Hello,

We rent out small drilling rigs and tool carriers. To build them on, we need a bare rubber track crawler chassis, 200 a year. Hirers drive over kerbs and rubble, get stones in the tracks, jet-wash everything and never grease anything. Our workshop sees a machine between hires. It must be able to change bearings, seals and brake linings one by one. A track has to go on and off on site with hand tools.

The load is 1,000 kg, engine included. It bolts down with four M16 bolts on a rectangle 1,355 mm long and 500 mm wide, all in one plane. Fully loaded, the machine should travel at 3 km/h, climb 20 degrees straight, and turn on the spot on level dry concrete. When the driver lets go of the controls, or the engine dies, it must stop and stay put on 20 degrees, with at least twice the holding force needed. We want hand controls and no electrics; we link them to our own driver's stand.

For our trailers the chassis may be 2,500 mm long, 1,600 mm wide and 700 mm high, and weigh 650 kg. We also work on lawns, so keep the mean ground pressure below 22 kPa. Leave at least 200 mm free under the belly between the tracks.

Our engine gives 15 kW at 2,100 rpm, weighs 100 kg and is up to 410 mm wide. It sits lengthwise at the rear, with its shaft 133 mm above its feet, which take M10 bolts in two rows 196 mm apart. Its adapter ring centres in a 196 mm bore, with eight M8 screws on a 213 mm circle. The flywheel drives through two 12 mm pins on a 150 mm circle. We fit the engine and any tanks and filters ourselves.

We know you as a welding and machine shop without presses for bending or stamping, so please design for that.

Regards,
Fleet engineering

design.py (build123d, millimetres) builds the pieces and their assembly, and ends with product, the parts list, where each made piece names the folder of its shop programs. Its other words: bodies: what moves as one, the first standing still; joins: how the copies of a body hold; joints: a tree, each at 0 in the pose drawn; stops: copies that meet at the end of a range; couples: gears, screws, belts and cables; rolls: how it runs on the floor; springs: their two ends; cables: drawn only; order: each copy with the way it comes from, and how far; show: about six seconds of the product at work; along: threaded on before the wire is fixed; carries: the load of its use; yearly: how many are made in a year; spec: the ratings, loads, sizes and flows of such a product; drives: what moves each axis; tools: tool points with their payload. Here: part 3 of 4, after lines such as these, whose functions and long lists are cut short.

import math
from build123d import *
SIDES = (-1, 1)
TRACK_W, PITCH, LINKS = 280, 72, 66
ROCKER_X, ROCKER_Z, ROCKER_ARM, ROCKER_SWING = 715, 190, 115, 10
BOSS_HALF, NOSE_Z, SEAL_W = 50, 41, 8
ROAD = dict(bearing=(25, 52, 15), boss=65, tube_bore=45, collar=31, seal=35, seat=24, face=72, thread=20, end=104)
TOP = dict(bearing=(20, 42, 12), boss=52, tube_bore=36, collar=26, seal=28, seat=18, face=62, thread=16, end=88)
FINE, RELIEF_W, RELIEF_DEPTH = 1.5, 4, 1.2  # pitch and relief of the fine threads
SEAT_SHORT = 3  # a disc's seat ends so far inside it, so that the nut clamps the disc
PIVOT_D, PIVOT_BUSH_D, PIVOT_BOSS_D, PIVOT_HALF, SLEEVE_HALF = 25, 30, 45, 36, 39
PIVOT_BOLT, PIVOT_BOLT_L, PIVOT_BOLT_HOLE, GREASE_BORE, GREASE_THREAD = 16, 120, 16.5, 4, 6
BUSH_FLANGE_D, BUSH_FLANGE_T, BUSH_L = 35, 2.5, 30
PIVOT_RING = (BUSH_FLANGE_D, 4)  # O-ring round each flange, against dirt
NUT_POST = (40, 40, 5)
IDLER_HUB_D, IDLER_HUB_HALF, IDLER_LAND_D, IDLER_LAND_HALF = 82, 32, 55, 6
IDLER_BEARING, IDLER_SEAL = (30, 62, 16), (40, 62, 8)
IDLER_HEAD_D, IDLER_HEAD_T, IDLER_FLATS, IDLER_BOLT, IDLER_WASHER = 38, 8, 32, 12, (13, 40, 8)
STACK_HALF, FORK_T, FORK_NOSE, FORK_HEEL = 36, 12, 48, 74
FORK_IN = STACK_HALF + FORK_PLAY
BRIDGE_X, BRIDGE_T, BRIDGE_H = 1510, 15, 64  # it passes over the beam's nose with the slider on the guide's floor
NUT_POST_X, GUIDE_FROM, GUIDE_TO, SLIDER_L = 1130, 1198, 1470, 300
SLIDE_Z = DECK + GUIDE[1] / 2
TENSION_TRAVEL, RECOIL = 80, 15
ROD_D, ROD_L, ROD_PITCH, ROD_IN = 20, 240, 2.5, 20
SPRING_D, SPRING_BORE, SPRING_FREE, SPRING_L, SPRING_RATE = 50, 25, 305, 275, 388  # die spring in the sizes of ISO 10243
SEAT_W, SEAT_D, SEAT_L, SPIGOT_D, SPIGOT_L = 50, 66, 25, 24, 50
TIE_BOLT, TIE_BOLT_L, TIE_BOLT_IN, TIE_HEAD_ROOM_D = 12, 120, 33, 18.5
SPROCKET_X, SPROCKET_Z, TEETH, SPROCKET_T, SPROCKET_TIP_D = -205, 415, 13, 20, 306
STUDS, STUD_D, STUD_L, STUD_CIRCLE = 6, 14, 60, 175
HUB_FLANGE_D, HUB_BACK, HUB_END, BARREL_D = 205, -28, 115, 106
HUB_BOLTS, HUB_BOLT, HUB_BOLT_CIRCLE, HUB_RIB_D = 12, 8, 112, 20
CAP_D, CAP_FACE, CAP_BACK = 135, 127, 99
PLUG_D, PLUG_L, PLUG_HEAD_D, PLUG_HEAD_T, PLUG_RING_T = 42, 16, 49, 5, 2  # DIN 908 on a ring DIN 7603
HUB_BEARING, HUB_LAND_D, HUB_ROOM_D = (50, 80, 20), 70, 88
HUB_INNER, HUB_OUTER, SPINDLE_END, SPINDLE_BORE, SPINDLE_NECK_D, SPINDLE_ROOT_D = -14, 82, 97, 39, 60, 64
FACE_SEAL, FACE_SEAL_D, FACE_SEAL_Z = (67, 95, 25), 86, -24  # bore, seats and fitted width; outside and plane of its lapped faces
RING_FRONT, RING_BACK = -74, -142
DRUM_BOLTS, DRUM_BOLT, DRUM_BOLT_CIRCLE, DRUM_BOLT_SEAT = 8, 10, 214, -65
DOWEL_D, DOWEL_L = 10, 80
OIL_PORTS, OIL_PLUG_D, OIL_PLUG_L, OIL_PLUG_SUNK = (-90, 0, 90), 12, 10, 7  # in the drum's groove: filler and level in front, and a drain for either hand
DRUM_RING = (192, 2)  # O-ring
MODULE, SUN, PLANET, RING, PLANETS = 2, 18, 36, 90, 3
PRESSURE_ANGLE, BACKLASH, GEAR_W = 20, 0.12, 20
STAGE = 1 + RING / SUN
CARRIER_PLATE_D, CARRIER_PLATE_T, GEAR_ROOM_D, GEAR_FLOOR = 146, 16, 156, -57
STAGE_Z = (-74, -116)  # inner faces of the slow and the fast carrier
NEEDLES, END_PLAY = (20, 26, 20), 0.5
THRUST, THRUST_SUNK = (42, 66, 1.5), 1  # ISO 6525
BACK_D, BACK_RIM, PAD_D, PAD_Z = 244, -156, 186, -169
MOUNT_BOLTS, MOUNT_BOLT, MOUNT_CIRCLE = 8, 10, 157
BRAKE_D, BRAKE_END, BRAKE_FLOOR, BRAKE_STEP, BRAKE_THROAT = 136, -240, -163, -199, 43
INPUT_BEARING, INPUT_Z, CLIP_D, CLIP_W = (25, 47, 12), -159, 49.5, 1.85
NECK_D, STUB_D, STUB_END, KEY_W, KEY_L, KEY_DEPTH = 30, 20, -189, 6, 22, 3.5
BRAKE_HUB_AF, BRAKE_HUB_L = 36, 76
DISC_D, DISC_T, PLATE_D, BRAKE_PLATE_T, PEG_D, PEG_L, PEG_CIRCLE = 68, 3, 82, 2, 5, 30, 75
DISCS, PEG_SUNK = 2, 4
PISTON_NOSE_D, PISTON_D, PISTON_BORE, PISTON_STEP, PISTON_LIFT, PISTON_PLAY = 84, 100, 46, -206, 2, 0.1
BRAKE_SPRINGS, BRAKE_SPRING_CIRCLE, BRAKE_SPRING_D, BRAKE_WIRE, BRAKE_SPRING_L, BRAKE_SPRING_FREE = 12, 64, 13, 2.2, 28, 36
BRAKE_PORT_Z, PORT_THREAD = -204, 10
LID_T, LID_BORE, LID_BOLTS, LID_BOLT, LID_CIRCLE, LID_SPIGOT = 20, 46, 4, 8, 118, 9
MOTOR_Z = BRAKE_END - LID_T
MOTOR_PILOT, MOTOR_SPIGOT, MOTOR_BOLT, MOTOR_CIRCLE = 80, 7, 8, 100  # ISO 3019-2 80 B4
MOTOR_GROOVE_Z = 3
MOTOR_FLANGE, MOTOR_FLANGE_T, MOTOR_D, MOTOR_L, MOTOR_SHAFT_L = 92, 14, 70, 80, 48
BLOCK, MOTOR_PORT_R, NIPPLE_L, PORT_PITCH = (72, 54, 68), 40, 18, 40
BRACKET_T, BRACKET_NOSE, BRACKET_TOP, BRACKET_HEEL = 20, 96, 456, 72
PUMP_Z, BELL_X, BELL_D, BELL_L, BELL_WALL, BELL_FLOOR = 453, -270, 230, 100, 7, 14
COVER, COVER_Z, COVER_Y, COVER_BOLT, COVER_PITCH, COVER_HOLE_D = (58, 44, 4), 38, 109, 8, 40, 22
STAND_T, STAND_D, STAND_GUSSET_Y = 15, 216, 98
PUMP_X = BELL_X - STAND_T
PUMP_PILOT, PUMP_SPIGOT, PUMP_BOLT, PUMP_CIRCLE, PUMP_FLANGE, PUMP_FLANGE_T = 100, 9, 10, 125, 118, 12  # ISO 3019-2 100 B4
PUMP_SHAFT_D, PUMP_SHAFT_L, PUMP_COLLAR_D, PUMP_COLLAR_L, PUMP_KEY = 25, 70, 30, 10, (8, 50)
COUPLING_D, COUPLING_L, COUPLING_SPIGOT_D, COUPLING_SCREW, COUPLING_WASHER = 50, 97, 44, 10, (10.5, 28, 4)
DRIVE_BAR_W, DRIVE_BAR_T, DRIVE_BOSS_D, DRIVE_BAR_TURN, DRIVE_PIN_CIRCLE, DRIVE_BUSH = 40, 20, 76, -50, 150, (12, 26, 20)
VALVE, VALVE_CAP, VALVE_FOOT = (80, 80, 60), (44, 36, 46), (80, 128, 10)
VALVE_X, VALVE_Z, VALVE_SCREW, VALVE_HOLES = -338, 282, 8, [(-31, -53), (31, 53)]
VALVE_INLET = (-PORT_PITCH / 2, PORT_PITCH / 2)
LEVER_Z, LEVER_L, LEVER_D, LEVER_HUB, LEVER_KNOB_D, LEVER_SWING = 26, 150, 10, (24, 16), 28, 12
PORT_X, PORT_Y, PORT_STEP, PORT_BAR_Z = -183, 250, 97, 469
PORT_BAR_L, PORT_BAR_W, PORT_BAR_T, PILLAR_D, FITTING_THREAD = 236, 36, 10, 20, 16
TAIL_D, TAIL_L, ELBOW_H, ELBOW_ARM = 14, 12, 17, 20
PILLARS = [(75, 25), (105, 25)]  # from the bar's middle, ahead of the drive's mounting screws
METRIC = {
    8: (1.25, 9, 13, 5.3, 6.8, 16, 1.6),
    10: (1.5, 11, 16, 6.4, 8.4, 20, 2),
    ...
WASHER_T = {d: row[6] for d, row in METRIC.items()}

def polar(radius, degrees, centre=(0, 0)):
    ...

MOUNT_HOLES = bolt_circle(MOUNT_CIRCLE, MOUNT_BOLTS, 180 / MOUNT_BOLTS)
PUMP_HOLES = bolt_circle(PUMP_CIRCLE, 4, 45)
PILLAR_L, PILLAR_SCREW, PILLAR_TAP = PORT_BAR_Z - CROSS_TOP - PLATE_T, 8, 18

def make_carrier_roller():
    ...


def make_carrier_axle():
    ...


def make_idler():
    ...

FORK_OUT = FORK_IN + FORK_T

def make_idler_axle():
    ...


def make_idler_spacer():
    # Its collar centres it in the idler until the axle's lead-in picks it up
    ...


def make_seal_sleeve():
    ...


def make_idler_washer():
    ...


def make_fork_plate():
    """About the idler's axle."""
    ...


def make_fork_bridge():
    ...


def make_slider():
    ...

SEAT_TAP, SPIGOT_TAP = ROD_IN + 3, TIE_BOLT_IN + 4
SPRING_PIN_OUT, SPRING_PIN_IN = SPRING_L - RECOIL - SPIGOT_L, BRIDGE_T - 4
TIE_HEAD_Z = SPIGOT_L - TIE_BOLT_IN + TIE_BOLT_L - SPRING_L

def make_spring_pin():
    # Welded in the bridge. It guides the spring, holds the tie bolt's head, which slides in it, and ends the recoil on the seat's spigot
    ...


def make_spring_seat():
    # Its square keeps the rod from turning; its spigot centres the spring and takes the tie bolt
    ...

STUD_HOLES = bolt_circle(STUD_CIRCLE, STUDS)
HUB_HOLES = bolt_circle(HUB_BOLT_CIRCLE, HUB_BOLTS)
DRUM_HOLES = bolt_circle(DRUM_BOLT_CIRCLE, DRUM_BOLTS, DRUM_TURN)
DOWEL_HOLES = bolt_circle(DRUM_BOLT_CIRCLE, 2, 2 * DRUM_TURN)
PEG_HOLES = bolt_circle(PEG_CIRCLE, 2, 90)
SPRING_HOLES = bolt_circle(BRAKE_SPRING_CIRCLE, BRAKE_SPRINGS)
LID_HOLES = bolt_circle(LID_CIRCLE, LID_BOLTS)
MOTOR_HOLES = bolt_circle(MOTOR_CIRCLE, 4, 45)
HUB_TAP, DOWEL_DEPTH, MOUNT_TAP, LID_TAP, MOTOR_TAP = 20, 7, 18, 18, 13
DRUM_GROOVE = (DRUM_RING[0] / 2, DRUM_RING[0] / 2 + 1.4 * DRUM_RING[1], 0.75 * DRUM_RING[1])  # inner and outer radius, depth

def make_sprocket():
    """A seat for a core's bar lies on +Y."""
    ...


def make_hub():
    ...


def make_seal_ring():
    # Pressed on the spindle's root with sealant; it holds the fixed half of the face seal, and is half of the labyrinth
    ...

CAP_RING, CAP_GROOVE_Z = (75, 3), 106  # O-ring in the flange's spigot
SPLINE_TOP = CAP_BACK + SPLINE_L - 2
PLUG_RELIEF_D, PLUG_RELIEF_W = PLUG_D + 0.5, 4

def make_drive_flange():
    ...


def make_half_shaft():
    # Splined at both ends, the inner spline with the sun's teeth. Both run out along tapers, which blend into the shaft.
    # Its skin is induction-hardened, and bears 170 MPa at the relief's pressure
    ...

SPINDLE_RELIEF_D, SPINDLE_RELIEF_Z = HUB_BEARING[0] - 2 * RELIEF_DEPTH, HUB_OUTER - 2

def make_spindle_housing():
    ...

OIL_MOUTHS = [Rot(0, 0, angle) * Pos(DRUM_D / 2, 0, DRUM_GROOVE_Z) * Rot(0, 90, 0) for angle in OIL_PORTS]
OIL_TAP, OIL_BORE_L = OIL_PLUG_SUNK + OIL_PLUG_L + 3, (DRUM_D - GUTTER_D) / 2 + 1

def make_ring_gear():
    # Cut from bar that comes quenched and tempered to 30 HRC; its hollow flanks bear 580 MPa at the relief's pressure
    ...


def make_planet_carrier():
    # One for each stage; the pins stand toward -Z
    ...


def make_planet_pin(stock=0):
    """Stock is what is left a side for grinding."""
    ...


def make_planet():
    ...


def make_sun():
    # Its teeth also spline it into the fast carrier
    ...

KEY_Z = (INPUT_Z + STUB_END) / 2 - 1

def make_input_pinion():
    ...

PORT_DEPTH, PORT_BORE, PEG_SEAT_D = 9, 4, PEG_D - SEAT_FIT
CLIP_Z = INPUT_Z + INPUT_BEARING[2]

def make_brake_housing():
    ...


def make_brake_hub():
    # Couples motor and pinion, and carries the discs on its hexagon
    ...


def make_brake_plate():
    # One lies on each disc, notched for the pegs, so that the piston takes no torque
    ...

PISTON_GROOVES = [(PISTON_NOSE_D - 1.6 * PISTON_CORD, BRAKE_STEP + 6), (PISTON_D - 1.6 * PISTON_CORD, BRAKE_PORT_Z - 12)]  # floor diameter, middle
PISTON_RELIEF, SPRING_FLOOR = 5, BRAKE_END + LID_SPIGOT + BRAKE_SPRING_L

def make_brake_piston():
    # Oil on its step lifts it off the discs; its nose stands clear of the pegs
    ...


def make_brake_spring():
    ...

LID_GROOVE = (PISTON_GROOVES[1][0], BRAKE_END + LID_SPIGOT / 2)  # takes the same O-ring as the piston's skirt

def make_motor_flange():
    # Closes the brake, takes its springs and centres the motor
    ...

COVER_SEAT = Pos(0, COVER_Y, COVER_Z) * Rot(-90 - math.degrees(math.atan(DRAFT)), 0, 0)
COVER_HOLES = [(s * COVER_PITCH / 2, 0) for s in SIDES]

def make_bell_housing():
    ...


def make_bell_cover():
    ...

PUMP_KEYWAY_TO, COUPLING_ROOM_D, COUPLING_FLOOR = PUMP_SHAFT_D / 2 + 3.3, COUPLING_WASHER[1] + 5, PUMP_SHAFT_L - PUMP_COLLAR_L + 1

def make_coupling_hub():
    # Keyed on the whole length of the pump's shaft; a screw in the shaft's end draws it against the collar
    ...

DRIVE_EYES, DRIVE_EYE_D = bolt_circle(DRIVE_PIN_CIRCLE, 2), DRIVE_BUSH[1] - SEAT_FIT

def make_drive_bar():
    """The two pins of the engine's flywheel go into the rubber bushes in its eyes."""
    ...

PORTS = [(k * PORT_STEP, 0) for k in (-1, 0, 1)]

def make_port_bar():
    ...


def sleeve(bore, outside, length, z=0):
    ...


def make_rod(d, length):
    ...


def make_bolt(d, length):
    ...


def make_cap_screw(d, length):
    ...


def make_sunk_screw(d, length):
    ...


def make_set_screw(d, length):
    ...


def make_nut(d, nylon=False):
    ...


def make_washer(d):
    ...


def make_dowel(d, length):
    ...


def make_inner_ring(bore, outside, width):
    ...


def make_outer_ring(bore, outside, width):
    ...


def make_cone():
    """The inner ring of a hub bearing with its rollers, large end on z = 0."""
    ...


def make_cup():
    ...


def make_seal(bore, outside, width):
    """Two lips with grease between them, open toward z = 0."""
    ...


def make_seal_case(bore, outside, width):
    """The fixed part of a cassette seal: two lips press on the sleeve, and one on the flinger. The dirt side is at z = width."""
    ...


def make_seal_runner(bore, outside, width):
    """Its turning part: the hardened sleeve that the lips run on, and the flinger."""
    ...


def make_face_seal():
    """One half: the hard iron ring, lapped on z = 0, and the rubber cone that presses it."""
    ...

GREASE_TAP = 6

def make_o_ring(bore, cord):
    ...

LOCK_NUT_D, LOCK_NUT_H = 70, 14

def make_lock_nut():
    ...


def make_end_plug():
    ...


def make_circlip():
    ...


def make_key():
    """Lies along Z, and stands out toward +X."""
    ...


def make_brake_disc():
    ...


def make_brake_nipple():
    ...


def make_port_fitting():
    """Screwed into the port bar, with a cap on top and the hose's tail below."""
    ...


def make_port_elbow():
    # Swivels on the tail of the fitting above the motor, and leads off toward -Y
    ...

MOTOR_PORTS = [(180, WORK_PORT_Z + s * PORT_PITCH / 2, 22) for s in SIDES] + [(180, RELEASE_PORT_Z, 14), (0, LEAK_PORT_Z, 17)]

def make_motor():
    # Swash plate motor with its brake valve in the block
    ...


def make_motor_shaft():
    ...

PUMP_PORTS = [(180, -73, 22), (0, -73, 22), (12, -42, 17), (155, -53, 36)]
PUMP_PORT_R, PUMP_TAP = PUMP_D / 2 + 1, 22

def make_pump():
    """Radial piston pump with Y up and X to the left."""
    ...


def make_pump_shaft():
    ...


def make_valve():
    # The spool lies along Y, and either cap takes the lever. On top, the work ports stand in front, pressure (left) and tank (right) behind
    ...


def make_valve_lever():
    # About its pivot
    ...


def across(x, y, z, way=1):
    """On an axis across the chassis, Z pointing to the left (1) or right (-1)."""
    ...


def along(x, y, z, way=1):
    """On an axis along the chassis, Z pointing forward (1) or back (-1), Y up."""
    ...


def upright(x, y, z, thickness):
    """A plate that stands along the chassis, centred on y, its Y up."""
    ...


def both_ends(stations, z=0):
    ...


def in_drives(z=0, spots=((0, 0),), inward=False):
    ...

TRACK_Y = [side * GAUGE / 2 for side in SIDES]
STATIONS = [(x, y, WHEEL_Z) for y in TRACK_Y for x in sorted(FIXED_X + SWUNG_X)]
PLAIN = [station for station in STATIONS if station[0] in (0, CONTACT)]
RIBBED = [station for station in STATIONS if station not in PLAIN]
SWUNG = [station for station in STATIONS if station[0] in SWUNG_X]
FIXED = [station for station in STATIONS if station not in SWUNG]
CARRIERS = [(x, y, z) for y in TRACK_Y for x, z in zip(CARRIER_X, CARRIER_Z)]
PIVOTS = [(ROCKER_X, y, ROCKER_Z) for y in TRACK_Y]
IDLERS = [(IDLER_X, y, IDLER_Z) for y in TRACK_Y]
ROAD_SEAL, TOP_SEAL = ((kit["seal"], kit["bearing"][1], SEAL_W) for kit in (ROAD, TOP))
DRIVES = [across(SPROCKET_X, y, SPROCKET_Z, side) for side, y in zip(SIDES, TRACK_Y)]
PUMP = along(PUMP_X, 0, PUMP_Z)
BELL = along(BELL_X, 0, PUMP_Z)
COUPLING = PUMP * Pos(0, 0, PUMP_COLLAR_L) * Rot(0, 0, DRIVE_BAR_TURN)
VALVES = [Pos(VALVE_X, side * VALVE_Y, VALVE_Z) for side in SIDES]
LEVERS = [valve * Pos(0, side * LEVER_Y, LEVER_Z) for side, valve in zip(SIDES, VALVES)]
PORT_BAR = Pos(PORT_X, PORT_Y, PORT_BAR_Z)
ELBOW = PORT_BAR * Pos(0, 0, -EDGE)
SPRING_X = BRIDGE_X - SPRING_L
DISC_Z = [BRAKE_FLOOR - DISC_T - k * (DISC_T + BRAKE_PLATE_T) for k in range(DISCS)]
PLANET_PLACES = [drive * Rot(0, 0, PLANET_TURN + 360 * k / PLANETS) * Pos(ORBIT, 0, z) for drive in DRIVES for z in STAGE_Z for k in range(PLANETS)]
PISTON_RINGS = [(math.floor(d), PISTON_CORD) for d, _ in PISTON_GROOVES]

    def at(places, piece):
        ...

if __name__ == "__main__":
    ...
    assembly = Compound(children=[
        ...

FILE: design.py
        *at([across(*station) for station in CARRIERS], make_carrier_axle()),  # Carrier axle
        *at(both_ends(CARRIERS, NOSE_Z - TOP["bearing"][2]), make_inner_ring(*TOP["bearing"])),  # Carrier bearing inner
        *at(both_ends(CARRIERS, NOSE_Z - TOP["bearing"][2]), make_outer_ring(*TOP["bearing"])),  # Carrier bearing outer
        *at(both_ends(CARRIERS, BOSS_HALF - SEAL_W), make_seal_case(*TOP_SEAL)),  # Carrier seal
        *at(both_ends(CARRIERS, BOSS_HALF - SEAL_W), make_seal_runner(*TOP_SEAL)),  # Carrier seal runner
        *at(both_ends(CARRIERS), make_carrier_roller()),  # Carrier roller
        *at(both_ends(CARRIERS, TOP["face"]), make_washer(TOP["thread"])),  # Carrier washer
        *at(both_ends(CARRIERS, TOP["face"] + WASHER_T[TOP["thread"]]), make_nut(TOP["thread"], True)),  # Carrier nut
        *at([along(SPRING_X - SEAT_L + ROD_IN, y, SLIDE_Z) for y in TRACK_Y], make_rod(ROD_D, ROD_L)),  # Tension rod
        *at([along(NUT_POST_X + NUT_POST[0] / 2, y, SLIDE_Z) for y in TRACK_Y], make_nut(ROD_D)),  # Tension nut
        *at([along(NUT_POST_X - NUT_POST[0] / 2, y, SLIDE_Z, -1) for y in TRACK_Y], make_nut(ROD_D)),  # Check nut
        *at([along(SPRING_X, y, SLIDE_Z) for y in TRACK_Y], make_spring_seat()),  # Spring seat
        *at([along(SPRING_X, y, SLIDE_Z) for y in TRACK_Y], sleeve(SPRING_BORE, SPRING_D, SPRING_L)),  # Recoil spring
        *at([Pos(BRIDGE_X - SLIDER_L, y, SLIDE_Z) for y in TRACK_Y], make_slider()),  # Slider
        *at([along(BRIDGE_X, y, SLIDE_Z) for y in TRACK_Y], make_fork_bridge()),  # Fork bridge
        *at([along(BRIDGE_X, y, SLIDE_Z) for y in TRACK_Y], make_spring_pin()),  # Spring pin
        *at([along(BRIDGE_X + TIE_HEAD_Z, y, SLIDE_Z) for y in TRACK_Y], make_cap_screw(TIE_BOLT, TIE_BOLT_L)),  # Tie bolt
        *at([upright(x, y + s * (FORK_IN + FORK_T / 2), z, FORK_T) for x, y, z in IDLERS for s in SIDES], make_fork_plate()),  # Fork plate
        *at([across(*idler) for idler in IDLERS], make_idler()),  # Idler
        *at(both_ends(IDLERS, IDLER_LAND_HALF), make_inner_ring(*IDLER_BEARING)),  # Idler bearing inner
        *at(both_ends(IDLERS, IDLER_LAND_HALF), make_outer_ring(*IDLER_BEARING)),  # Idler bearing outer
        *at(both_ends(IDLERS, IDLER_HUB_HALF - IDLER_SEAL[2]), make_seal(*IDLER_SEAL)),  # Idler seal
        *at([across(*idler) for idler in IDLERS], make_idler_spacer()),  # Idler spacer
        *at(both_ends(IDLERS, IDLER_LAND_HALF + IDLER_BEARING[2]), make_seal_sleeve()),  # Seal sleeve
        *at([across(*idler, s) for s, idler in zip(SIDES, IDLERS)], make_idler_axle()),  # Idler axle
        *at([across(*idler, s) * Pos(0, 0, FORK_OUT) for s, idler in zip(SIDES, IDLERS)], make_idler_washer()),  # Idler washer
        *at([across(*idler, s) * Pos(0, 0, FORK_OUT + IDLER_WASHER[2]) for s, idler in zip(SIDES, IDLERS)], make_bolt(IDLER_BOLT, 30)),  # Idler bolt
        *at([drive * Rot(0, 0, 90 + 90 * s) for s, drive in zip(SIDES, DRIVES)], make_sprocket()),  # Sprocket
        *at(DRIVES, make_hub()),  # Hub
        *at(in_drives(HUB_BACK + STUD_L, STUD_HOLES), make_rod(STUD_D, STUD_L)),  # Stud
        *at(in_drives(SPROCKET_T / 2, STUD_HOLES), make_washer(STUD_D)),  # Stud washer
        *at(in_drives(SPROCKET_T / 2 + WASHER_T[STUD_D], STUD_HOLES), make_nut(STUD_D)),  # Stud nut
        *at([drive * end for drive in DRIVES for end in (Pos(0, 0, HUB_INNER), Pos(0, 0, HUB_OUTER) * Rot(180, 0, 0))], make_cone()),  # Hub bearing cone
        *at([drive * end for drive in DRIVES for end in (Pos(0, 0, HUB_INNER), Pos(0, 0, HUB_OUTER) * Rot(180, 0, 0))], make_cup()),  # Hub bearing cup
        *at(in_drives(FACE_SEAL_Z), make_face_seal()),  # Hub seal
        *at(in_drives(FACE_SEAL_Z, inward=True), make_face_seal()),  # Spindle seal
        *at(DRIVES, make_seal_ring()),  # Seal ring
        *at(in_drives(HUB_OUTER), make_lock_nut()),  # Spindle nut
        *at(DRIVES, make_drive_flange()),  # Drive flange
        *at(in_drives(CAP_GROOVE_Z), make_o_ring(*CAP_RING)),  # Flange O-ring
        *at(in_drives(CAP_FACE, HUB_HOLES), make_washer(HUB_BOLT)),  # Flange washer
        *at(in_drives(CAP_FACE + WASHER_T[HUB_BOLT], HUB_HOLES), make_bolt(HUB_BOLT, 30)),  # Flange bolt
        *at(in_drives(CAP_FACE), sleeve(PLUG_D + 0.3, PLUG_HEAD_D, PLUG_RING_T)),  # Plug ring
        *at(in_drives(CAP_FACE + PLUG_RING_T), make_end_plug()),  # End plug
        *at(DRIVES, make_half_shaft()),  # Half shaft
        *at(DRIVES, make_spindle_housing()),  # Spindle housing
        *at(in_drives(GEAR_FLOOR + THRUST_SUNK - THRUST[2]), sleeve(*THRUST)),  # Thrust washer
        *at(DRIVES, make_ring_gear()),  # Ring gear
        *at([drive * mouth * Pos(0, 0, -OIL_PLUG_SUNK) for drive in DRIVES for mouth in OIL_MOUTHS], make_set_screw(OIL_PLUG_D, OIL_PLUG_L)),  # Oil plug
        *at([drive * Pos(0, 0, z) for drive in DRIVES for z in (RING_FRONT - DRUM_GROOVE[2] / 2, RING_BACK + DRUM_GROOVE[2] / 2)], make_o_ring(*DRUM_RING)),  # Drum O-ring
        *at(in_drives((RING_FRONT + RING_BACK - DOWEL_L) / 2, DOWEL_HOLES), make_dowel(DOWEL_D, DOWEL_L)),  # Drum dowel
        *at(in_drives(DRUM_BOLT_SEAT, DRUM_HOLES), make_cap_screw(DRUM_BOLT, 90)),  # Drum screw
        *at([drive * Pos(0, 0, z) for drive in DRIVES for z in STAGE_Z], make_planet_carrier()),  # Planet carrier
        *at(PLANET_PLACES, make_planet_pin()),  # Planet pin
        *at([place * Pos(0, 0, -GEAR_W - END_PLAY) for place in PLANET_PLACES], make_planet()),  # Planet
        *at([place * Pos(0, 0, -GEAR_W - END_PLAY) for place in PLANET_PLACES], sleeve(*NEEDLES)),  # Needle bearing
        *at(in_drives(STAGE_Z[1]), make_sun()),  # Sun
        *at(DRIVES, make_input_pinion()),  # Input pinion
        *at(in_drives(INPUT_Z), make_inner_ring(*INPUT_BEARING)),  # Input bearing inner
        *at(in_drives(INPUT_Z), make_outer_ring(*INPUT_BEARING)),  # Input bearing outer
        *at(in_drives(CLIP_Z), make_circlip()),  # Circlip
        *at(in_drives(KEY_Z, [(STUB_D / 2 - KEY_DEPTH, 0)]), make_key()),  # Key
        *at(DRIVES, make_brake_housing()),  # Brake housing
        *at(DRIVES, make_brake_hub()),  # Brake hub
        *at([drive * Pos(0, 0, z) for drive in DRIVES for z in DISC_Z], make_brake_disc()),  # Brake disc
        *at([drive * Pos(0, 0, z - BRAKE_PLATE_T) for drive in DRIVES for z in DISC_Z], make_brake_plate()),  # Brake plate
        *at(in_drives(RING_BACK - PEG_SUNK - PEG_L, PEG_HOLES), make_dowel(PEG_D, PEG_L)),  # Brake peg
        *at(DRIVES, make_brake_piston()),  # Brake piston
        *at(in_drives(PISTON_GROOVES[0][1]), make_o_ring(*PISTON_RINGS[0])),  # Nose O-ring
        *at(in_drives(PISTON_GROOVES[1][1]), make_o_ring(*PISTON_RINGS[1])),  # Skirt O-ring
        *at(in_drives(SPRING_FLOOR - BRAKE_SPRING_L, SPRING_HOLES), make_brake_spring()),  # Brake spring
        *at(DRIVES, make_motor_flange()),  # Motor flange
        *at(in_drives(LID_GROOVE[1]), make_o_ring(*PISTON_RINGS[1])),  # Lid O-ring
        *at(in_drives(MOTOR_Z, LID_HOLES, True), make_cap_screw(LID_BOLT, 35)),  # Lid screw
        *at([drive * Pos(-BRAKE_D / 2, 0, BRAKE_PORT_Z) * Rot(0, -90, 0) for drive in DRIVES], make_brake_nipple()),  # Brake nipple
        *at(in_drives(PAD_Z - BRACKET_T, MOUNT_HOLES, True), make_cap_screw(MOUNT_BOLT, 35)),  # Mounting screw
        *at(in_drives(MOTOR_Z), make_motor()),  # Motor
        *at(in_drives(MOTOR_Z), make_motor_shaft()),  # Motor shaft
        *at(in_drives(MOTOR_Z + MOTOR_GROOVE_Z), make_o_ring(*CAP_RING)),  # Motor O-ring
        *at(in_drives(MOTOR_Z - MOTOR_FLANGE_T, MOTOR_HOLES, True), make_cap_screw(MOTOR_BOLT, 25)),  # Motor screw
        PUMP * make_pump(),  # Pump-1
        PUMP * Rot(0, 0, DRIVE_BAR_TURN) * make_pump_shaft(),  # Pump shaft-1
        BELL * make_bell_housing(),  # Bell housing-1
        BELL * COVER_SEAT * make_bell_cover(),  # Bell cover-1
        *at([BELL * COVER_SEAT * Pos(x, y, COVER[2]) for x, y in COVER_HOLES], make_bolt(COVER_BOLT, 16)),  # Cover bolt
        *at([BELL * Pos(x, y, BELL_FLOOR) for x, y in PUMP_HOLES], make_washer(PUMP_BOLT)),  # Pump washer
        *at([BELL * Pos(x, y, BELL_FLOOR + WASHER_T[PUMP_BOLT]) for x, y in PUMP_HOLES], make_cap_screw(PUMP_BOLT, 55)),  # Pump screw
        *at([PUMP * Pos(x, y, -PUMP_FLANGE_T) * Rot(180, 0, 0) for x, y in PUMP_HOLES], make_nut(PUMP_BOLT)),  # Pump nut
        COUPLING * make_coupling_hub(),  # Coupling hub-1

        COUPLING * Pos(0, 0, COUPLING_L - DRIVE_BAR_T) * make_drive_bar(),  # Drive bar-1
        *at([COUPLING * Pos(x, y, COUPLING_L - DRIVE_BAR_T) for x, y in DRIVE_EYES], sleeve(*DRIVE_BUSH)),  # Drive bush
        COUPLING * Pos(0, 0, COUPLING_FLOOR) * sleeve(*COUPLING_WASHER),  # Coupling washer-1
        COUPLING * Pos(0, 0, COUPLING_FLOOR + COUPLING_WASHER[2]) * make_cap_screw(COUPLING_SCREW, 20),  # Coupling screw-1
        *at(VALVES, make_valve()),  # Valve
        *at(LEVERS, make_valve_lever()),  # Valve lever
        *at([valve * Pos(x, y, VALVE_FOOT[2]) for valve in VALVES for x, y in VALVE_HOLES], make_cap_screw(VALVE_SCREW, 20)),  # Valve screw
        PORT_BAR * make_port_bar(),  # Port bar-1
        *at([PORT_BAR * Pos(x, y, PORT_BAR_T) for x, y in PILLARS], make_sunk_screw(PILLAR_SCREW, 25)),  # Port bar screw
        *at([PORT_BAR * Pos(x, y, PORT_BAR_T) for x, y in PORTS[::2]], make_port_fitting()),  # Port fitting
        PORT_BAR * Pos(0, 0, PORT_BAR_T) * make_port_fitting(),  # Vent fitting-1
        ELBOW * make_port_elbow(),  # Port elbow-1
    ])

S235, S355, C45, ALLOY, CASE, IRON = "mild steel S235", "structural steel S355", "steel C45", "alloy steel 42CrMo4", "case-hardening steel 16MnCr5", "ductile iron"
BLACK, BARE, ZINC, BLACK_ZINC = "black paint", "steel", "zinc steel", "#2b2c2e zinc steel"
MADE = {
    (S355, BLACK): [
        "Beam", "Axle boss", "Pivot boss", "Carrier boss", "Rear cross member", "Front cross member", "Drive bracket", "Drive tie", "Rocker boss", "Rocker plate",
        "Slider", "Fork bridge", "Fork plate", "Nut post", "Guide", "Pump stand", "Coupling hub", "Saddle", "Stiffener", "Gusset", "Post sleeve", "Payload sleeve",
        "Spring pin", "Drive shelf", "Drive bar", "Knee gusset",
    ],
    (S235, BLACK): ["Beam cap", "Rear post", "Front post", "Brace", "Cross cap", "Front strap", "Pump base", "Port pillar", "Rear pad", "Front pad", "Valve shelf", "Bell cover"],
    (IRON, BLACK): ["Road wheel", "End wheel", "Carrier roller", "Idler", "Hub", "Spindle housing", "Brake housing"],
    (C45, BLACK): ["Sprocket", "Motor flange", "Seal ring"],
    (C45, BLACK_ZINC): ["Wheel axle", "Carrier axle"],
    (C45, ZINC): ["Idler axle", "Idler washer", "Spring seat"],
    (C45, "chrome"): ["Pivot sleeve", "Seal sleeve"],
    (C45, BARE): ["Idler spacer", "Brake hub", "Brake plate", "Brake piston"],
    (ALLOY, BLACK): ["Ring gear", "Drive flange"],
    (ALLOY, BARE): ["Half shaft", "Planet carrier"],
    (CASE, BARE): ["Planet", "Planet pin", "Sun", "Input pinion"],
    ("spring steel", BARE): ["Brake spring"],
    ("aluminium A356", BLACK): ["Bell housing"],
    (S235, "#c9b36a zinc steel"): ["Port bar"],
}
HANDS = ("right", "left")
TRACK_NAME = f"rubber track {TRACK_W} x {PITCH} x {LINKS} with forged cores and steel cords"
DISPLACEMENT, EFFICIENCY = 10, 0.85  # cm3 a turn; of motor and gears together
RATED_BAR, RELIEF_BAR, LOST_BAR, RELEASE_BAR = 180, 200, 15, 30  # at the pump; lost in valves and return; at the brake
RATED, PEAK = (round(DISPLACEMENT * (bar - LOST_BAR) / (10 * math.tau) * STAGE**2 * EFFICIENCY, -1) for bar in (RATED_BAR, RELIEF_BAR))
MOTOR_NAME = f"hydraulic axial piston motor {DISPLACEMENT} cm3, 250 bar, with double counterbalance valve and {RELEASE_BAR} bar brake release shuttle"
PUMP_NAME = f"radial piston pump with two outlets, 2 x {DISPLACEMENT} cm3, 250 bar"
VALVE_NAME = f"monoblock lever valve, one spring-centred motor spool, open centre, 40 l/min, relief {RELIEF_BAR} bar"
FACE_SEAL_NAME = "metal face seal (duo-cone) for square seats, {}x{}x{}".format(*FACE_SEAL)


def thread(d, pitch, start, end, male=False, spots=((0, 0),)):
    return [{"male": male, "d": d, "pitch": pitch, "from": [x, y, start], "to": [x, y, end]} for x, y in spots]


def axle_threads(kit):
    return [t for s in SIDES for t in thread(kit["thread"], FINE, s * kit["end"], s * (kit["face"] - SEAT_SHORT + RELIEF_W), True)]


THREADS = {
    "Wheel axle": axle_threads(ROAD),
    "Carrier axle": axle_threads(TOP),
    "Spindle housing": thread(HUB_BEARING[0], FINE, SPINDLE_END, SPINDLE_RELIEF_Z + RELIEF_W, True),
    "Hub": thread(STUD_D, METRIC[STUD_D][0], -SPROCKET_T / 2, HUB_BACK, spots=STUD_HOLES) + thread(HUB_BOLT, METRIC[HUB_BOLT][0], HUB_END, HUB_END - HUB_TAP, spots=HUB_HOLES),
    "Spring seat": thread(ROD_D, ROD_PITCH, -SEAT_L, SEAT_TAP - SEAT_L) + thread(TIE_BOLT, METRIC[TIE_BOLT][0], SPIGOT_L, SPIGOT_L - SPIGOT_TAP),
    "Drive flange": thread(PLUG_D, FINE, CAP_FACE, SPLINE_TOP + PLUG_RELIEF_W),
    "Ring gear": [
        {"male": False, "d": OIL_PLUG_D, "pitch": FINE, **{end: [round(v, 3) for v in (mouth * Pos(0, 0, -depth)).position] for end, depth in (("from", OIL_PLUG_SUNK), ("to", OIL_TAP))}}
        for mouth in OIL_MOUTHS
    ],
}
FITTING_THREADS = thread(FITTING_THREAD, FINE, 0, -PORT_BAR_T, True)


def bought(name, finish=None, **more):
    return {"bought": name, **({"finish": finish} if finish else {}), **more}


def seal(bore, outside, width):
    return bought(f"double-lip shaft seal TC {bore}x{outside}x{width} NBR", "black rubber", material="rubber NBR")


def cassette(size, finish, **more):
    return bought("triple-lip cassette shaft seal {}x{}x{} NBR, with its own hardened sleeve".format(*size), finish, **more)


def o_ring(bore, cord):
    return bought(f"ORING {bore}x{cord}", "black rubber", material="rubber NBR")


# Screws and studs are grade 10.9. They go in with threadlocker, as does the tension rod in its seat; taper threads take sealant.
# The tie bolt is turned in until the spring has its fitted length.
# Wheel, carrier and idler bearings are 2RS, greased for life. The drive's bearings are open and run in its oil.
BOUGHT = {
    "Track": bought(TRACK_NAME, "#3b3d40 rubber", material="rubber NR", grams=65000),
    "Pivot bush": bought(f"flanged bush of solid bronze CuSn12 with grease groove, {PIVOT_D}x{PIVOT_BUSH_D}x{BUSH_L}", "bronze", material="phosphor bronze"),
    "Pivot O-ring": o_ring(*PIVOT_RING),
    "Pivot bolt": bought(
        f"greaseable shackle bolt M{PIVOT_BOLT}x{PIVOT_BOLT_L}", BLACK_ZINC,
        threads=thread(PIVOT_BOLT, METRIC[PIVOT_BOLT][0], -PIVOT_BOLT_L, 38 - PIVOT_BOLT_L, True) + thread(GREASE_THREAD, 1, METRIC[PIVOT_BOLT][3], METRIC[PIVOT_BOLT][3] - GREASE_TAP),
    ),
    "Grease nipple": bought(f"grease nipple DIN 71412 A M{GREASE_THREAD}", ZINC, threads=thread(GREASE_THREAD, 1, 0, 1 - GREASE_TAP, True)),
    "Pivot nut": bought(f"ISO10511 M{PIVOT_BOLT}", BLACK_ZINC),
    "Wheel bearing inner": bought("BEARING 6205"),
    "Wheel bearing outer": bought("BEARING 6205"),
    "Wheel seal": cassette(ROAD_SEAL, "black rubber", material="rubber NBR"),
    "Wheel seal runner": cassette(ROAD_SEAL, BARE),
    "Wheel washer": bought(f"ISO7089 M{ROAD['thread']}", BLACK_ZINC),
    "Wheel nut": bought(f"ISO10511 M{ROAD['thread']}x{FINE}", BLACK_ZINC),
    "Carrier bearing inner": bought("BEARING 6004"),
    "Carrier bearing outer": bought("BEARING 6004"),
    "Carrier seal": cassette(TOP_SEAL, "black rubber", material="rubber NBR"),
    "Carrier seal runner": cassette(TOP_SEAL, BARE),
    "Carrier washer": bought(f"ISO7089 M{TOP['thread']}", BLACK_ZINC),
    "Carrier nut": bought(f"ISO10511 M{TOP['thread']}x{FINE}", BLACK_ZINC),
    "Tension rod": bought(f"ROD M{ROD_D}x{ROD_L}", BLACK_ZINC),
    "Tension nut": bought(f"ISO4032 M{ROD_D}", BLACK_ZINC),
    "Check nut": bought(f"ISO4032 M{ROD_D}", BLACK_ZINC),
    "Recoil spring": bought(f"die spring {SPRING_D} x {SPRING_FREE} free, ultra strong, {SPRING_RATE} N/mm", "grey paint", material="spring steel", grams=2700),
    "Tie bolt": bought(f"ISO4762 M{TIE_BOLT}x{TIE_BOLT_L}", BLACK_ZINC),
    "Idler bearing inner": bought("ball bearing 6206 30x62x16", BARE, grams=70),
    "Idler bearing outer": bought("ball bearing 6206 30x62x16", BARE, grams=130),
    "Idler seal": seal(*IDLER_SEAL),
    "Idler bolt": bought(f"ISO4017 M{IDLER_BOLT}x30", ZINC),
    "Stud": bought(f"ROD M{STUD_D}x{STUD_L}", BLACK_ZINC),
    "Stud washer": bought(f"ISO7089 M{STUD_D}", BLACK_ZINC),
    "Stud nut": bought(f"ISO4032 M{STUD_D}", BLACK_ZINC),
    "Hub bearing cone": bought("taper roller bearing 32010 50x80x20", BARE, grams=240),
    "Hub bearing cup": bought("taper roller bearing 32010 50x80x20", BARE, grams=130),
    "Hub seal": bought(FACE_SEAL_NAME, BARE, grams=130),
    "Spindle seal": bought(FACE_SEAL_NAME, BARE, grams=130),
    "Spindle nut": bought("nylon-insert bearing nut GUK 10, M50 x 1.5", BARE, grams=160, threads=thread(HUB_BEARING[0], FINE, 0, LOCK_NUT_H)),
    "Flange O-ring": o_ring(*CAP_RING),
    "Flange washer": bought(f"ISO7089 M{HUB_BOLT}", ZINC),
    "Flange bolt": bought(f"ISO4017 M{HUB_BOLT}x30", ZINC),
    "End plug": bought(f"screw plug DIN 908 M{PLUG_D} x {FINE}", BLACK_ZINC, threads=thread(PLUG_D, FINE, 0, -PLUG_L, True)),
    "Plug ring": bought(f"copper sealing ring DIN 7603 {PLUG_D}x{PLUG_HEAD_D}x{PLUG_RING_T}", "copper", material="copper"),
    "Oil plug": bought(f"taper plug DIN 906 M{OIL_PLUG_D} x {FINE}", BLACK_ZINC, threads=thread(OIL_PLUG_D, FINE, 0, -OIL_PLUG_L, True)),
    "Thrust washer": bought("bronze thrust washer {}x{}x{}".format(*THRUST), "bronze", material="phosphor bronze"),
    "Drum O-ring": o_ring(*DRUM_RING),
    "Drum dowel": bought(f"ISO2338 {DOWEL_D}x{DOWEL_L}"),
    "Drum screw": bought(f"ISO4762 M{DRUM_BOLT}x90", BLACK_ZINC),
    "Needle bearing": bought("drawn cup needle bearing HK2020 20x26x20", BARE, grams=27),
    "Input bearing inner": bought("BEARING 6005"),
    "Input bearing outer": bought("BEARING 6005"),
    "Circlip": bought("circlip DIN 472 47x1.75", BLACK_ZINC, material="spring steel", flexible=True),
    "Key": bought(f"parallel key DIN 6885 A {KEY_W}x{KEY_W}x{KEY_L}", BARE),
    "Brake disc": bought(f"sintered bronze friction disc {DISC_D} x {DISC_T}, hexagon bore {BRAKE_HUB_AF}", "bronze", grams=60),
    "Brake peg": bought(f"ISO2338 {PEG_D}x{PEG_L}"),
    "Nose O-ring": o_ring(*PISTON_RINGS[0]),
    "Skirt O-ring": o_ring(*PISTON_RINGS[1]),
    "Lid O-ring": o_ring(*PISTON_RINGS[1]),
    "Lid screw": bought(f"ISO4762 M{LID_BOLT}x35", BLACK_ZINC),
    "Brake nipple": bought(f"hose nipple with taper thread M{PORT_THREAD} x 1", ZINC, threads=thread(PORT_THREAD, 1, 0, 2 - PORT_DEPTH, True)),
    "Mounting screw": bought(f"ISO4762 M{MOUNT_BOLT}x35", BLACK_ZINC),
    "Motor": bought(MOTOR_NAME, BLACK, grams=5600),
    "Motor shaft": bought(MOTOR_NAME, BARE, grams=1200),
    "Motor O-ring": o_ring(*CAP_RING),
    "Motor screw": bought(f"ISO4762 M{MOTOR_BOLT}x25", BLACK_ZINC),
    "Pump": bought(PUMP_NAME, BLACK, grams=14000),
    "Pump shaft": bought(PUMP_NAME, BARE, grams=1400, threads=thread(COUPLING_SCREW, METRIC[COUPLING_SCREW][0], PUMP_SHAFT_L, PUMP_SHAFT_L - PUMP_TAP)),
    "Pump washer": bought(f"ISO7089 M{PUMP_BOLT}", BLACK_ZINC),
    "Pump screw": bought(f"ISO4762 M{PUMP_BOLT}x55", BLACK_ZINC),
    "Pump nut": bought(f"ISO4032 M{PUMP_BOLT}", BLACK_ZINC),
    "Cover bolt": bought(f"ISO4017 M{COVER_BOLT}x16", BLACK_ZINC),
    "Drive bush": bought("rubber-metal bush {}x{}x{}".format(*DRIVE_BUSH), "black rubber", grams=30),
    "Coupling washer": bought(f"thick hardened washer DIN 6340 for M{COUPLING_SCREW}", BLACK_ZINC),
    "Coupling screw": bought(f"ISO4762 M{COUPLING_SCREW}x20", BLACK_ZINC),
    "Valve": bought(VALVE_NAME, BLACK, grams=2600),
    "Valve lever": bought(VALVE_NAME, BLACK_ZINC, grams=150),
    "Valve screw": bought(f"ISO4762 M{VALVE_SCREW}x20", BLACK_ZINC),
    "Port bar screw": bought(f"ISO10642 M{PILLAR_SCREW}x25", ZINC),
    "Port fitting": bought(f"capped union M{FITTING_THREAD} x {FINE} with hose tail", "brass", material="brass CW617N", threads=FITTING_THREADS),
    "Vent fitting": bought(
        f"capped union M{FITTING_THREAD} x {FINE} with stud M{TAIL_D} x {FINE}", "brass", material="brass CW617N",
        threads=FITTING_THREADS + thread(TAIL_D, FINE, -PORT_BAR_T, -PORT_BAR_T - TAIL_L, True),
    ),
    "Port elbow": bought(f"swivel elbow M{TAIL_D} x {FINE}", ZINC, threads=thread(TAIL_D, FINE, 0, -TAIL_L)),
}
pieces = {name: {"folder": name.lower().replace(" ", "_"), "material": material, "finish": finish} for (material, finish), names in MADE.items() for name in names}
for name, planned in THREADS.items():
    pieces[name]["threads"] = planned
pieces.update(BOUGHT)


def of(names, group, count=1):
    """The copies that belong to one station or side, where each has count of them."""
    return [f"{name}-{group * count + k + 1}" for name in ([names] if isinstance(names, str) else names) for k in range(count)]


def one(name, group):
    return f"{name}-{group + 1}"


def each(name, count, first=0, step=1):
    return [one(name, k) for k in range(first, count, step)]


def point(place, *local):
    return [round(v, 3) for v in (place * Pos(*local)).position]


def way(place, *local):
    return [round(a - b, 6) for a, b in zip((place * Pos(*local)).position, place.position)]


def discs(station):
    return of("End wheel", PLAIN.index(station), 2) if station in PLAIN else of("Road wheel", RIBBED.index(station), 2)


def boss_of(station):
    return one("Rocker boss", SWUNG.index(station)) if station in SWUNG else one("Axle boss", FIXED.index(station))


bodies, joins, joints, stops, couples, springs, drives, cables = {"frame": ["Beam-1"]}, [], [], [], [], [], [], []
SLACKEST, TAUTEST, TURNS = GUIDE_TO - BRIDGE_X, GUIDE_TO - BRIDGE_X + TENSION_TRAVEL, 360 / ROD_PITCH
ACROSS, AHEAD, UP, DOWN, BACK = [0, 1, 0], [1, 0, 0], [0, 0, 1], [0, 0, -1], [-1, 0, 0]


def moving(name, kind, on, copies, at, axis=ACROSS, **more):
    bodies[name] = copies
    joints.append({"name": name, "type": kind, "on": on, "moves": name, "at": list(at), "axis": axis, **more})


def join(kind, host, copies):
    joins.extend([copy, host, kind] for copy in copies)


def geared(follows, drive, ratio, between, **more):
    couples.append({"follows": follows, "drive": drive, "ratio": ratio, "between": between, **more})


def on_track_of(i, name, copy):
    couples.append({"follows": name, "drive": f"{HANDS[i]} sprocket", "between": [copy, one("Sprocket", i)], "belt": one("Track", i)})


for i, (side, hand, y, drive) in enumerate(zip(SIDES, HANDS, TRACK_Y, DRIVES)):
    beam, sprocket = one("Beam", i), f"{hand} sprocket"

    # MAG fillet welds; the saddles are butt-welded, and so is each slider to its bridge, where the seam is dressed flush
    join("weld", beam, of("Beam cap", i, 2) + of("Axle boss", i, 6) + of("Saddle", i, 4) + of("Brace", i, 2) + of(["Pivot boss", "Rear post", "Front post", "Nut post", "Guide", "Gusset"], i) + ["Rear cross member-1"])
    for k, name in enumerate(("Rear post", "Front post")):
        join("weld", one(name, i), of(["Brace", "Carrier boss"], 2 * i + k))
    join("weld", one("Nut post", i), of("Post sleeve", i))
    join("weld", "Rear cross member-1", of(["Cross cap", "Gusset", "Drive bracket", "Stiffener", "Payload sleeve", "Rear pad"], i))
    join("weld", "Front strap-1", of("Front pad", i))
    join("weld", "Front cross member-1", of("Payload sleeve", 2 + i))
    join("weld", one("Guide", i), ["Front cross member-1", "Front strap-1"])
    join("weld", one("Knee gusset", i), [beam, "Front cross member-1"])
    join("weld", one("Drive bracket", i), of(["Stiffener", "Drive shelf"], i) + ["Drive tie-1"])
    join("weld", "Drive tie-1", of(["Drive shelf", "Valve shelf"], i))
    join("weld", one("Stiffener", i), of("Drive shelf", i))
    join("weld", one("Gusset", 2 + i), ["Pump base-1", "Pump stand-1"])
    join("weld", "Drive shelf-2", of("Port pillar", i))
    for plate in of("Rocker plate", i, 2):
        join("weld", plate, of("Rocker boss", i, 2))
    join("weld", one("Fork bridge", i), of(["Slider", "Spring pin"], i) + of("Fork plate", i, 2))

    # Drive: motor, brake, two planetary stages, half shaft, hub, sprocket
    outer = of(["Sprocket", "Hub", "Hub seal", "Drive flange", "Flange O-ring", "Plug ring", "End plug", "Half shaft"], i) + of(["Stud", "Stud washer", "Stud nut"], i, STUDS)
    outer += of("Hub bearing cup", i, 2) + of(["Flange washer", "Flange bolt"], i, HUB_BOLTS)
    stage_parts = [of("Planet carrier", 2 * i + k) + of("Planet pin", 2 * i + k, PLANETS) for k in range(2)]
    moving(sprocket, "hinge", "frame", outer + stage_parts[0], point(drive, 0, 0, 0))
    moving(f"{hand} sun", "hinge", "frame", of("Sun", i) + stage_parts[1], point(drive, 0, 0, STAGE_Z[1]))
    turning = of(["Input pinion", "Input bearing inner", "Key", "Brake hub", "Motor shaft"], i) + of("Brake disc", i, DISCS)
    moving(f"{hand} motor", "hinge", "frame", turning, point(drive, 0, 0, INPUT_Z))
    for k, (carrier, sun, sun_copy) in enumerate(((sprocket, f"{hand} sun", one("Sun", i)), (f"{hand} sun", f"{hand} motor", one("Input pinion", i)))):
        join("press", one("Planet carrier", 2 * i + k), of("Planet pin", 2 * i + k, PLANETS))
        for n in range(PLANETS):
            index, name = (2 * i + k) * PLANETS + n, f"{hand} planet {k * PLANETS + n + 1}"
            moving(name, "hinge", carrier, of(["Planet", "Needle bearing"], index), point(PLANET_PLACES[index], 0, 0, -GEAR_W / 2))
            join("press", one("Planet", index), of("Needle bearing", index))
            geared(name, carrier, -RING / PLANET, [one("Planet", index), one("Ring gear", i)], planet=True)
        geared(sun, carrier, STAGE, [sun_copy, one("Planet", (2 * i + k) * PLANETS)], planet=True)
    drives.append({"joint": sprocket, "by": of(["Motor", "Motor shaft"], i), "rated": RATED, "peak": PEAK, "speed": 320, "brake": True})
    join("press", one("Hub", i), of("Hub bearing cup", i, 2) + of("Hub seal", i))
    join("press", one("Spindle housing", i), of("Seal ring", i))
    join("press", one("Seal ring", i), of("Spindle seal", i))
    join("press", one("Input pinion", i), of("Brake hub", i))
    join("press", one("Ring gear", i), of("Drum dowel", i, 2))
    join("press", one("Brake housing", i), of("Brake peg", i, 2))
    join("snap", one("Brake housing", i), of("Circlip", i))
    # The springs' 2.3 kN on four faces hold 1,190 N m at the sprocket, three times the pull of a 20 degree slope; 14 bar lifts them.
    brake = f"{hand} brake"
    moving(brake, "slide", "frame", of(["Brake piston", "Nose O-ring", "Skirt O-ring"], i), point(drive, 0, 0, PISTON_STEP), [0, -side, 0], range=[0, PISTON_LIFT], holds_by="load")
    stops += [{"joint": brake, "at": 0, "between": [one("Brake piston", i), of("Brake plate", i, DISCS)[-1]]}, {"joint": brake, "at": PISTON_LIFT, "between": of(["Brake piston", "Motor flange"], i)}]
    for copy, spot in zip(of("Brake spring", i, BRAKE_SPRINGS), SPRING_HOLES):
        springs.append({"copy": copy, "from": ["frame", point(drive, *spot, SPRING_FLOOR - BRAKE_SPRING_L)], "to": [brake, point(drive, *spot, SPRING_FLOOR)]})

    # The spring that centres the lever lies in the valve; a hand holds it over
    lever = f"{hand} lever"
    moving(lever, "hinge", "frame", of("Valve lever", i), point(LEVERS[i], 0, 0, 0), AHEAD, range=[-LEVER_SWING, LEVER_SWING], holds_by="hand")
    stops += [{"joint": lever, "at": s * LEVER_SWING, "between": of(["Valve lever", "Valve"], i)} for s in SIDES]

    # Rocker, road wheels and carrier rollers
    rocker = f"{hand} rocker"
    moving(rocker, "hinge", "frame", of(["Rocker boss", "Rocker plate"], i, 2) + of(["Pivot sleeve", "Pivot bolt", "Grease nipple", "Pivot nut"], i), PIVOTS[i], range=[-ROCKER_SWING, ROCKER_SWING], holds_by="load")
    stops += [{"joint": rocker, "at": -s * ROCKER_SWING, "between": list(pair)} for s, *pair in zip(SIDES, of("Rocker boss", i, 2), of("Saddle", i, 4)[::2])]
    join("press", one("Pivot boss", i), of("Pivot bush", i, 2))
    for n, station in enumerate(STATIONS[8 * i:8 * i + 8]):
        index, name = STATIONS.index(station), f"{hand} wheel {n + 1}"
        copies = of("Wheel axle", index) + discs(station) + of(["Wheel bearing inner", "Wheel seal runner", "Wheel washer", "Wheel nut"], index, 2)
        moving(name, "hinge", rocker if station in SWUNG else "frame", copies, station)
        join("press", boss_of(station), of("Wheel seal", index, 2))
        for disc, runner in zip(discs(station), of("Wheel seal runner", index, 2)):
            join("press", disc, [runner])
        on_track_of(i, name, discs(station)[station in SWUNG])
        if station in SWUNG:
            bodies[rocker] += of(["Wheel bearing outer", "Wheel seal"], index, 2)
    for n in range(2):
        index, name = 2 * i + n, f"{hand} carrier roller {n + 1}"
        moving(name, "hinge", "frame", of("Carrier axle", index) + of(["Carrier roller", "Carrier bearing inner", "Carrier seal runner", "Carrier washer", "Carrier nut"], index, 2), CARRIERS[index])
        join("press", one("Carrier boss", index), of("Carrier seal", index, 2))
        for disc, runner in zip(of("Carrier roller", index, 2), of("Carrier seal runner", index, 2)):
            join("press", disc, [runner])
        on_track_of(i, name, of("Carrier roller", index, 2)[n])

    # Tensioner and idler
    tension, recoil, idler = f"{hand} tension", f"{hand} recoil", f"{hand} idler"
    backed_off = {f"{hand} tension nut": -SLACKEST * TURNS, f"{hand} check nut": TAUTEST * TURNS}
    # The nuts run along all the rod's thread, and are backed off only as far as the slide needs; the check nut then ends its travel
    rod = of(["Tension rod", "Spring seat", "Tie bolt"], i)
    moving(tension, "slide", "frame", rod, (NUT_POST_X, y, SLIDE_Z), AHEAD, range=[SLACKEST, TAUTEST], after=backed_off, holds_by=of(["Tension nut", "Nut post"], i))
    for (name, turn), copy, s in zip(backed_off.items(), of(["Tension nut", "Check nut"], i), (1, -1)):
        moving(name, "screw", tension, [copy], (NUT_POST_X + s * NUT_POST[0] / 2, y, SLIDE_Z), [s, 0, 0], pitch=ROD_PITCH, range=[0, turn])
    fork = of(["Slider", "Fork bridge", "Spring pin", "Idler spacer", "Idler axle", "Idler washer", "Idler bolt"], i) + of(["Fork plate", "Idler bearing inner", "Seal sleeve"], i, 2)
    moving(recoil, "slide", tension, fork, (SPRING_X, y, SLIDE_Z), AHEAD, range=[-RECOIL, 0])
    moving(idler, "hinge", recoil, of("Idler", i) + of(["Idler bearing outer", "Idler seal"], i, 2), IDLERS[i])
    join("press", one("Idler", i), of(["Idler bearing outer", "Idler seal"], i, 2))
    on_track_of(i, idler, one("Idler", i))
    springs.append({"copy": one("Recoil spring", i), "from": [tension, [SPRING_X, y, SLIDE_Z]], "to": [recoil, [BRIDGE_X, y, SLIDE_Z]]})
    stops += [{"joint": recoil, "at": at, "between": of(["Spring pin", name], i)} for at, name in ((-RECOIL, "Spring seat"), (0, "Tie bolt"))]
    stops += [{"joint": tension, "at": at, "between": of(names, i)} for at, names in ((SLACKEST, ["Fork bridge", "Guide"]), (TAUTEST, ["Check nut", "Nut post"]))]

join("weld", "Front cross member-1", ["Front strap-1"])
join("weld", "Pump base-1", ["Rear cross member-1", "Drive tie-1", "Pump stand-1"])
join("weld", "Coupling hub-1", ["Drive bar-1"])
join("press", "Drive bar-1", each("Drive bush", 2))
coupling = of(["Pump shaft", "Coupling hub", "Drive bar", "Coupling washer", "Coupling screw"], 0) + each("Drive bush", 2)
moving("pump shaft", "hinge", "frame", coupling, point(PUMP, 0, 0, 0), AHEAD)


def hose(d, *points, finish="black rubber"):
    cables.append({"d": d, "finish": finish, "through": [["frame", *place] for place in points]})


def port_end(place, r, port, inward=False):
    """Where a hose leaves a motor's or pump's port, or enters it, and which way it runs there."""
    angle, z, _ = port
    return point(place, *polar(r + NIPPLE_L, angle), z), way(place, *polar(-1 if inward else 1, angle), 0)


# There are no electrics. The buyer's engine turns the pump, and the circuit is open: tank, pump, a valve and a motor a side, tank.
# Suction: the buyer's DN25 hose to the pump's capped union. Return: his DN12 hose from each valve's capped union, through his filter.
# Pressure and work lines: steel pipe 12 x 1.5, 21 l/min; from each outlet to its valve, whose relief opens at 200 bar, and two from there to the motor.
# Both valves are the same part, and the motors face opposite ways: both levers lean the same way to drive straight.
# Brake: a DN4 hose from the motor's shuttle, which passes on the higher of the two work pressures.
# Stop: a lever that is let go centres, unloads its outlet and opens both work lines to the tank. The counterbalance valve then stops the motor,
# and the brake drains and closes. The buyer's stop button stops the engine, with the same end.
# Port bar, by DN6 hoses, from the rear: the right motor's leak oil, the pump's vent and the left motor's leak oil, all for the buyer's tank.
# Gear oil: wet-brake transmission oil, filled until it runs out of the drum's front plug.
leaks = []
for side, drive, valve, outlet in zip(SIDES, DRIVES, VALVES, PUMP_PORTS):
    motor, top, half = drive * Pos(0, 0, MOTOR_Z), VALVE[2] + NIPPLE_L, PORT_PITCH / 2
    *work, release, leak = [port_end(motor, MOTOR_PORT_R, port) for port in MOTOR_PORTS]
    hose(12, port_end(PUMP, PUMP_PORT_R, outlet), (point(valve, *VALVE_INLET, top), DOWN), finish=BLACK_ZINC)
    for s, end in zip(SIDES, work):
        hose(12, end, (point(valve, half, s * side * half, top), DOWN), finish=BLACK_ZINC)
    nipple_end = point(drive, -BRAKE_D / 2 - NIPPLE_L, 0, BRAKE_PORT_Z)
    reach = abs(nipple_end[1] - release[0][1]) / 2
    hose(9, release, ([nipple_end[0] - reach, nipple_end[1] - side * reach, SPROCKET_Z], [0, side, 0]), (nipple_end, AHEAD))
    leaks.append(leak)
rear_tail, _, front_tail = [point(PORT_BAR, *spot, -TAIL_L) for spot in PORTS]
BEND, LOW_Z, UNDER_PUMP_X = 45, 332, PUMP_X - 12
leak_x, leak_y, _ = leaks[0][0]
hose(
    12, leaks[0], ([leak_x + BEND, leak_y, (SPROCKET_Z + LOW_Z) / 2], DOWN), ([leak_x, leak_y, LOW_Z], BACK), ([rear_tail[0] + BEND, leak_y, LOW_Z], BACK),
    ([rear_tail[0], leak_y + BEND, LOW_Z], ACROSS), *(([UNDER_PUMP_X, s * STAND_D / 2, LOW_Z], ACROSS) for s in SIDES),
    ([rear_tail[0], PORT_Y - BEND, LOW_Z], ACROSS), ([rear_tail[0], PORT_Y, LOW_Z + BEND], UP), (rear_tail, UP),
)
hose(12, leaks[1], ([front_tail[0] - (front_tail[2] - SPROCKET_Z), leaks[1][0][1], SPROCKET_Z], AHEAD), (front_tail, UP))
elbow_end, vent = point(ELBOW, 0, -ELBOW_ARM - NIPPLE_L, -ELBOW_H / 2), port_end(PUMP, PUMP_PORT_R, PUMP_PORTS[2], True)
hose(12, (elbow_end, [0, -1, 0]), ([elbow_end[0] - BEND, elbow_end[1] - BEND, elbow_end[2]], BACK), ([vent[0][0] + BEND, elbow_end[1] - BEND, vent[0][2]], BACK), vent)


def put(copies, direction=None, travel=0):
    return {"put": copies, **({"from": list(direction), "travel": travel} if direction else {})}


def lowered(copies, direction, travel):
    """From above, then along the direction into place."""
    return {"put": copies, "path": [[travel * v for v in direction], [0, 0, 320]]}


def grouped(name, steps, direction, travel):
    return [{"group": name, "steps": steps}, put([f"@{name}"], direction, travel)]


def from_both_ends(names, count, travel, first=0):
    """Pieces that stand in pairs across a track: first those from the right, then those from the left."""
    return [put(each(name, count, first + k, 2), [0, s, 0], travel) for name in names for k, s in enumerate(SIDES)]


def side_frame(i):
    return [
        put(of("Beam", i)),
        put(of("Beam cap", 2 * i), BACK, 30), put(of("Beam cap", 2 * i + 1), AHEAD, 30),
        put(of("Axle boss", i, 6), DOWN, 60), *from_both_ends(["Saddle"], 4 * i + 4, 30, 4 * i), put(of("Pivot boss", i), ACROSS, 70),
        *grouped(f"{HANDS[i]} nut post", [put(of("Nut post", i)), put(of("Post sleeve", i), BACK, 50)], UP, 60),
        put(of(["Rear post", "Front post", "Guide"], i), UP, 60), put(of(["Brace", "Carrier boss"], i, 2), UP, 200),
    ]


def fork_and_idler(i):
    out, inward = [0, SIDES[i], 0], [0, -SIDES[i], 0]
    wheel = [put(of("Idler", i)), put(of(["Idler bearing inner", "Idler bearing outer"], 2 * i), [0, -1, 0], 50), put(of("Idler spacer", i), ACROSS, 60)]
    wheel += [put(of(["Idler bearing inner", "Idler bearing outer"], 2 * i + 1), ACROSS, 50), *from_both_ends(["Idler seal", "Seal sleeve"], 2 * i + 2, 30, 2 * i)]
    return [
        put(of("Fork bridge", i)), put(of("Spring pin", i), BACK, 20), put(of("Slider", i), BACK, SPRING_PIN_OUT + 10), *from_both_ends(["Fork plate"], 2 * i + 2, 30, 2 * i),
        put(of("Recoil spring", i), BACK, SLIDER_L + 10), *grouped(f"{HANDS[i]} rod", [put(of("Spring seat", i)), put(of("Tension rod", i), BACK, 40)], BACK, 90),
        put(of("Tie bolt", i), AHEAD, 480), *grouped(f"{HANDS[i]} idler wheel", wheel, AHEAD, 200),
        put(of("Idler axle", i), inward, 120), put(of("Idler washer", i), out, 20), put(of("Idler bolt", i), out, 40),
    ]


def track_drive(i):
    out, inward, hand = [0, SIDES[i], 0], [0, -SIDES[i], 0], HANDS[i]

    def stage(k):
        index = 2 * i + k
        steps = [put(of("Planet carrier", index))]
        for n in range(index * PLANETS, (index + 1) * PLANETS):
            steps += grouped(f"planet {n + 1}", [put(of("Planet pin", n)), *grouped(f"planet wheel {n + 1}", [put(of("Planet", n)), put(of("Needle bearing", n), out, 30)], out, 50)], inward, 30)
        return steps

    ring = [put(of("Ring gear", i)), put(of("Drum dowel", i, 2), out, 90), put(of("Drum O-ring", 2 * i), out, 20), put(of("Drum O-ring", 2 * i + 1), inward, 20)]
    ring += [put([plug], way(DRIVES[i] * mouth, 0, 0, 1), 30) for plug, mouth in zip(of("Oil plug", i, len(OIL_PORTS)), OIL_MOUTHS)]
    hub = [
        put(of("Hub", i)), put(of("Stud", i, STUDS), out, 130), put(of("Hub bearing cup", 2 * i), inward, 50), put(of("Hub bearing cup", 2 * i + 1), out, 70),
        put(of("Hub bearing cone", 2 * i), inward, 50), put(of("Hub seal", i), inward, 20),
    ]
    brake_housing = [
        put(of("Brake housing", i)), put(of("Brake peg", i, 2), out, 40), put(of(["Input bearing inner", "Input bearing outer"], i), out, 30), put(of("Circlip", i), out, 20),
        put(of("Input pinion", i), out, 60), put(of("Key", i), AHEAD, 8), put(of("Brake hub", i), inward, 80),
        *(put(of(name, DISCS * i + k), inward, 80) for k in range(DISCS) for name in ("Brake disc", "Brake plate")),
        *grouped(f"{hand} piston", [put(of("Brake piston", i)), put(of("Nose O-ring", i), out, 20), put(of("Skirt O-ring", i), inward, 20)], inward, 70),
        put(of("Brake spring", i, BRAKE_SPRINGS), inward, 40),
        *grouped(f"{hand} lid", [put(of("Motor flange", i)), put(of("Lid O-ring", i), out, 10)], inward, 20), put(of("Lid screw", i, LID_BOLTS), inward, 45),
    ]
    return [
        put(of("Spindle housing", i)), put(of("Thrust washer", i), inward, 30), put(of("Half shaft", i), inward, 200),
        put(of("Seal ring", i), out, 160), put(of("Spindle seal", i), out, 150),
        *grouped(f"{hand} ring", ring, inward, 20),
        *grouped(f"{hand} slow stage", stage(0), inward, 100), put(of("Sun", i), inward, 80), *grouped(f"{hand} fast stage", stage(1), inward, 60),
        *grouped(f"{hand} brake housing", brake_housing, inward, 40), put(of("Drum screw", i, DRUM_BOLTS), out, 120),
        *grouped(f"{hand} hub", hub, out, 140), put(of("Hub bearing cone", 2 * i + 1), out, 70), put(of("Spindle nut", i), out, 50),
        *grouped(f"{hand} flange", [put(of("Drive flange", i)), put(of("Flange O-ring", i), inward, 15)], out, 30),
        put(of("Flange washer", i, HUB_BOLTS), out, 10), put(of("Flange bolt", i, HUB_BOLTS), out, 40), put(of("Plug ring", i), out, 10), put(of("End plug", i), out, 20),
        put(of("Sprocket", i), out, 160), put(of("Stud washer", i, STUDS), out, 130), put(of("Stud nut", i, STUDS), out, 130),
    ]
